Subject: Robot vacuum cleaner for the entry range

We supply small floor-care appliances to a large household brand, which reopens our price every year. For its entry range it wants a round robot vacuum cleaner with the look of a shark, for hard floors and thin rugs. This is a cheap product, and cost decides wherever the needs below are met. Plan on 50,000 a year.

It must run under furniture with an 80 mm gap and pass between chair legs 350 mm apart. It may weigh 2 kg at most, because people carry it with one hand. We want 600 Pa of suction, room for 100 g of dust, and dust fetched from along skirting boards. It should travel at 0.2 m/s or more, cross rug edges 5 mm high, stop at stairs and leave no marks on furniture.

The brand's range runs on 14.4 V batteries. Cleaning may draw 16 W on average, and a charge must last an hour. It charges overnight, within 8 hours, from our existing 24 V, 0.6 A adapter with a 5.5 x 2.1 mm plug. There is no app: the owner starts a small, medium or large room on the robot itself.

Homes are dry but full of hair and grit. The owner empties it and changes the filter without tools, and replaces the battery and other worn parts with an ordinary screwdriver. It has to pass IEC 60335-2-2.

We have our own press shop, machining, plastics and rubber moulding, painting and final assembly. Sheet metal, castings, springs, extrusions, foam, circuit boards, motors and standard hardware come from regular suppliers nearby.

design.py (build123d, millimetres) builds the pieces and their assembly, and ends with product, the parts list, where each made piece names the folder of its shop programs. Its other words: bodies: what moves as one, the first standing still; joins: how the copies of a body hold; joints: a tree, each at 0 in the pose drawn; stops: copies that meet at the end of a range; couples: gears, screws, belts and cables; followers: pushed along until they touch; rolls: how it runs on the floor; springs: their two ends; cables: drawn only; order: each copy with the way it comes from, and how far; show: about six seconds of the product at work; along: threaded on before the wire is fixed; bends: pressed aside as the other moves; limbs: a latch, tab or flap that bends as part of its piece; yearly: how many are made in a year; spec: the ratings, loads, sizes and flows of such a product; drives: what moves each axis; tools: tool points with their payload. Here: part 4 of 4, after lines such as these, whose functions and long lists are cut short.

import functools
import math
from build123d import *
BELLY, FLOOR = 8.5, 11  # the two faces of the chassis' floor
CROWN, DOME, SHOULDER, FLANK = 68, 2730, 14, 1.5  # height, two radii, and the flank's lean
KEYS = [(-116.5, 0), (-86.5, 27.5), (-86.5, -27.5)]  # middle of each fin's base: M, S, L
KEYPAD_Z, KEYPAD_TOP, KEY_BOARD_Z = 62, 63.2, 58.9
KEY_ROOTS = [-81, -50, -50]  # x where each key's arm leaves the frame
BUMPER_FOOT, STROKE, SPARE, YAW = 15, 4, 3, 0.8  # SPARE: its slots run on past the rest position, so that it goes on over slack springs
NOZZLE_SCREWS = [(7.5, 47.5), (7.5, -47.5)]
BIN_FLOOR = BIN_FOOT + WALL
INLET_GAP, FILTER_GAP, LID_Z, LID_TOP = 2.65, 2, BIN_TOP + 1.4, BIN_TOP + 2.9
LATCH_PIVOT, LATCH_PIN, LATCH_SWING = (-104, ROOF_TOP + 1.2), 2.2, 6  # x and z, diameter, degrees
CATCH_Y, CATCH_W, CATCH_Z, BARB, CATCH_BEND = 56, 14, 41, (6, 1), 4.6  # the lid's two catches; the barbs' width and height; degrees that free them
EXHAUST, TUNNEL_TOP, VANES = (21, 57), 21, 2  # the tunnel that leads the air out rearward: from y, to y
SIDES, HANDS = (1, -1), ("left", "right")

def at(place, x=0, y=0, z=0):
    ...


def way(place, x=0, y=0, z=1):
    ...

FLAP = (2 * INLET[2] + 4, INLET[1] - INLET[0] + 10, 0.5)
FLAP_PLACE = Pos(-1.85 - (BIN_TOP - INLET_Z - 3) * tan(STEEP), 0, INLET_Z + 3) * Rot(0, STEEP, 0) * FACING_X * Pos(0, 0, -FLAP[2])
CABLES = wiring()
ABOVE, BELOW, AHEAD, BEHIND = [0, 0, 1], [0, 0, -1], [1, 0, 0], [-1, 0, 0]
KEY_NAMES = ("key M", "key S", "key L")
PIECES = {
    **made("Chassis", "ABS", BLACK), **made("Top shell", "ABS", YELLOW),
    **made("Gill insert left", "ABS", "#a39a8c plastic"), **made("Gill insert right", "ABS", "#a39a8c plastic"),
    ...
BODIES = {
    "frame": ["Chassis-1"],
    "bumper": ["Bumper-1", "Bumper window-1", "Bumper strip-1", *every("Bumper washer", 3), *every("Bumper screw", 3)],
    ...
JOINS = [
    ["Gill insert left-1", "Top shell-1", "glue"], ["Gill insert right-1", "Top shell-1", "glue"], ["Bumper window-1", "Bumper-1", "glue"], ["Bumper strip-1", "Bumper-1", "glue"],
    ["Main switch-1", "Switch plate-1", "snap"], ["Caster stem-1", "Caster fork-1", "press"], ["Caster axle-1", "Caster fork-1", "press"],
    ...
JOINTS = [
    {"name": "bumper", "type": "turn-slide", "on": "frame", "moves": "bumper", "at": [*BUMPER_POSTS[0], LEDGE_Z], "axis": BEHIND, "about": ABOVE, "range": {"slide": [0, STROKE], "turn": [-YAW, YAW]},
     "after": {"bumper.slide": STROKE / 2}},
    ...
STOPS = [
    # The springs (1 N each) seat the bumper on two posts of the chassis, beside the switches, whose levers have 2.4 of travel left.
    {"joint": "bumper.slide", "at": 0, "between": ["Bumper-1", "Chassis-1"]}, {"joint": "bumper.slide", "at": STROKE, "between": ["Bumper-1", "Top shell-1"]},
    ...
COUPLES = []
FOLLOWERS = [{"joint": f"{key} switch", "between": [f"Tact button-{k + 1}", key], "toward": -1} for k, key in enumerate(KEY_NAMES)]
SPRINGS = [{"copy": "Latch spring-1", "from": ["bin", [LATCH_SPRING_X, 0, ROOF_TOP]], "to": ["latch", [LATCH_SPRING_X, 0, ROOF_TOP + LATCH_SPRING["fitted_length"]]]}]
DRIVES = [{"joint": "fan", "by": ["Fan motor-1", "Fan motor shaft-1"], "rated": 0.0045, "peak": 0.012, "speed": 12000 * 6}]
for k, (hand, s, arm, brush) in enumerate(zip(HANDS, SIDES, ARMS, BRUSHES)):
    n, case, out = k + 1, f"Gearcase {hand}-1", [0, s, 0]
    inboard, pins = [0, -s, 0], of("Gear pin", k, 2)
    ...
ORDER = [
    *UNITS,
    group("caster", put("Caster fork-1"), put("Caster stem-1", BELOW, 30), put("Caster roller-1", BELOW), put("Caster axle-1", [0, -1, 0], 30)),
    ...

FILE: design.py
product = {
    "name": "Robot vacuum cleaner",
    "yearly": 50000,
    "pieces": PIECES,
    "bodies": BODIES,
    "joins": JOINS,
    "joints": JOINTS,
    "stops": STOPS,
    "couples": COUPLES,
    "followers": FOLLOWERS,
    "springs": SPRINGS,
    "limbs": [
        *[{"name": key, "of": "Keypad-1", "box": [[x - 2, y - KEYS[1][1] / 2, KEYPAD_Z - 0.5], [root - 0.5, y + KEYS[1][1] / 2, CROWN + 2]], "at": [root - 0.5, y, KEYPAD_Z + 0.5], "axis": [0, -1, 0], "range": [0, 0.58]}
          for key, (x, y), root in zip(KEY_NAMES, KEYS, KEY_ROOTS)],
        *[{"name": f"{hand} catch", "of": "Bin lid-1", "box": [[0, s * CATCH_Y - CATCH_W, CATCH_Z - 6], [4, s * CATCH_Y + CATCH_W, LID_Z - 0.1]], "at": [0.8, s * CATCH_Y, LID_Z - 0.1], "axis": [0, -1, 0], "range": [0, CATCH_BEND]}
          for hand, s in zip(HANDS, SIDES)],
        {"name": "inlet flap", "of": "Inlet flap-1", "box": [[-FLAP[0], -FLAP[1], -1], [FLAP[0], FLAP[1] / 2 - 5, 2]], "at": at(FLAP_PLACE, 0, FLAP[1] / 2 - 5, 0), "axis": way(FLAP_PLACE, 1, 0, 0), "range": [0, 60]},
    ],
    "bends": [[f"Contact leaf-{n}", f"Contact pad-{n}"] for n in (1, 2)],
    "drives": DRIVES,
    "rolls": {"along": AHEAD, "wheels": [["left wheel", "Tyre-1"], ["right wheel", "Tyre-2"], ["caster roller", "Caster roller-1"]]},
    "tools": [{"on": "Bin tray-1", "at": [-22, 0, BIN_FLOOR + 10], "payload_kg": 0.1}],
    "cables": CABLES,
    "order": ORDER,
    "show": [
        {"move": {"key M": 0.58}, "seconds": 0.3}, {"move": {"key M": 0}, "light": True, "seconds": 0.2},
        {"move": {"roll": 400, "left brush": -1440, "right brush": 1440, "fan": -7200}, "seconds": 2, "steady": True},
        {"move": {"bumper.slide": STROKE}, "seconds": 0.3},
        {"move": {"bumper.slide": 0, "roll": 250, "left brush": -2160, "right brush": 2160, "fan": -10800, "caster swivel": 180}, "seconds": 1, "steady": True},
        {"move": {"roll": 500, "left brush": -3240, "right brush": 3240, "fan": -16200, "caster swivel": 360}, "seconds": 1.3, "steady": True},
        {"move": {"latch": LATCH_SWING}, "seconds": 0.3}, {"move": {"bin": 35}, "seconds": 0.7},
    ],
    "spec": {"size": [302, 300, 71], "grams": 1800, "volts": 14.4, "watts": 16, "run_hours": 1,
             "flows": [{"of": "air", "bar": 0.006, "in": [NOZZLE_SCREWS[0][0], 0, BELLY], "out": [-141, sum(EXHAUST) / 2, 16], "open": {"inlet flap": 60}}]},
}
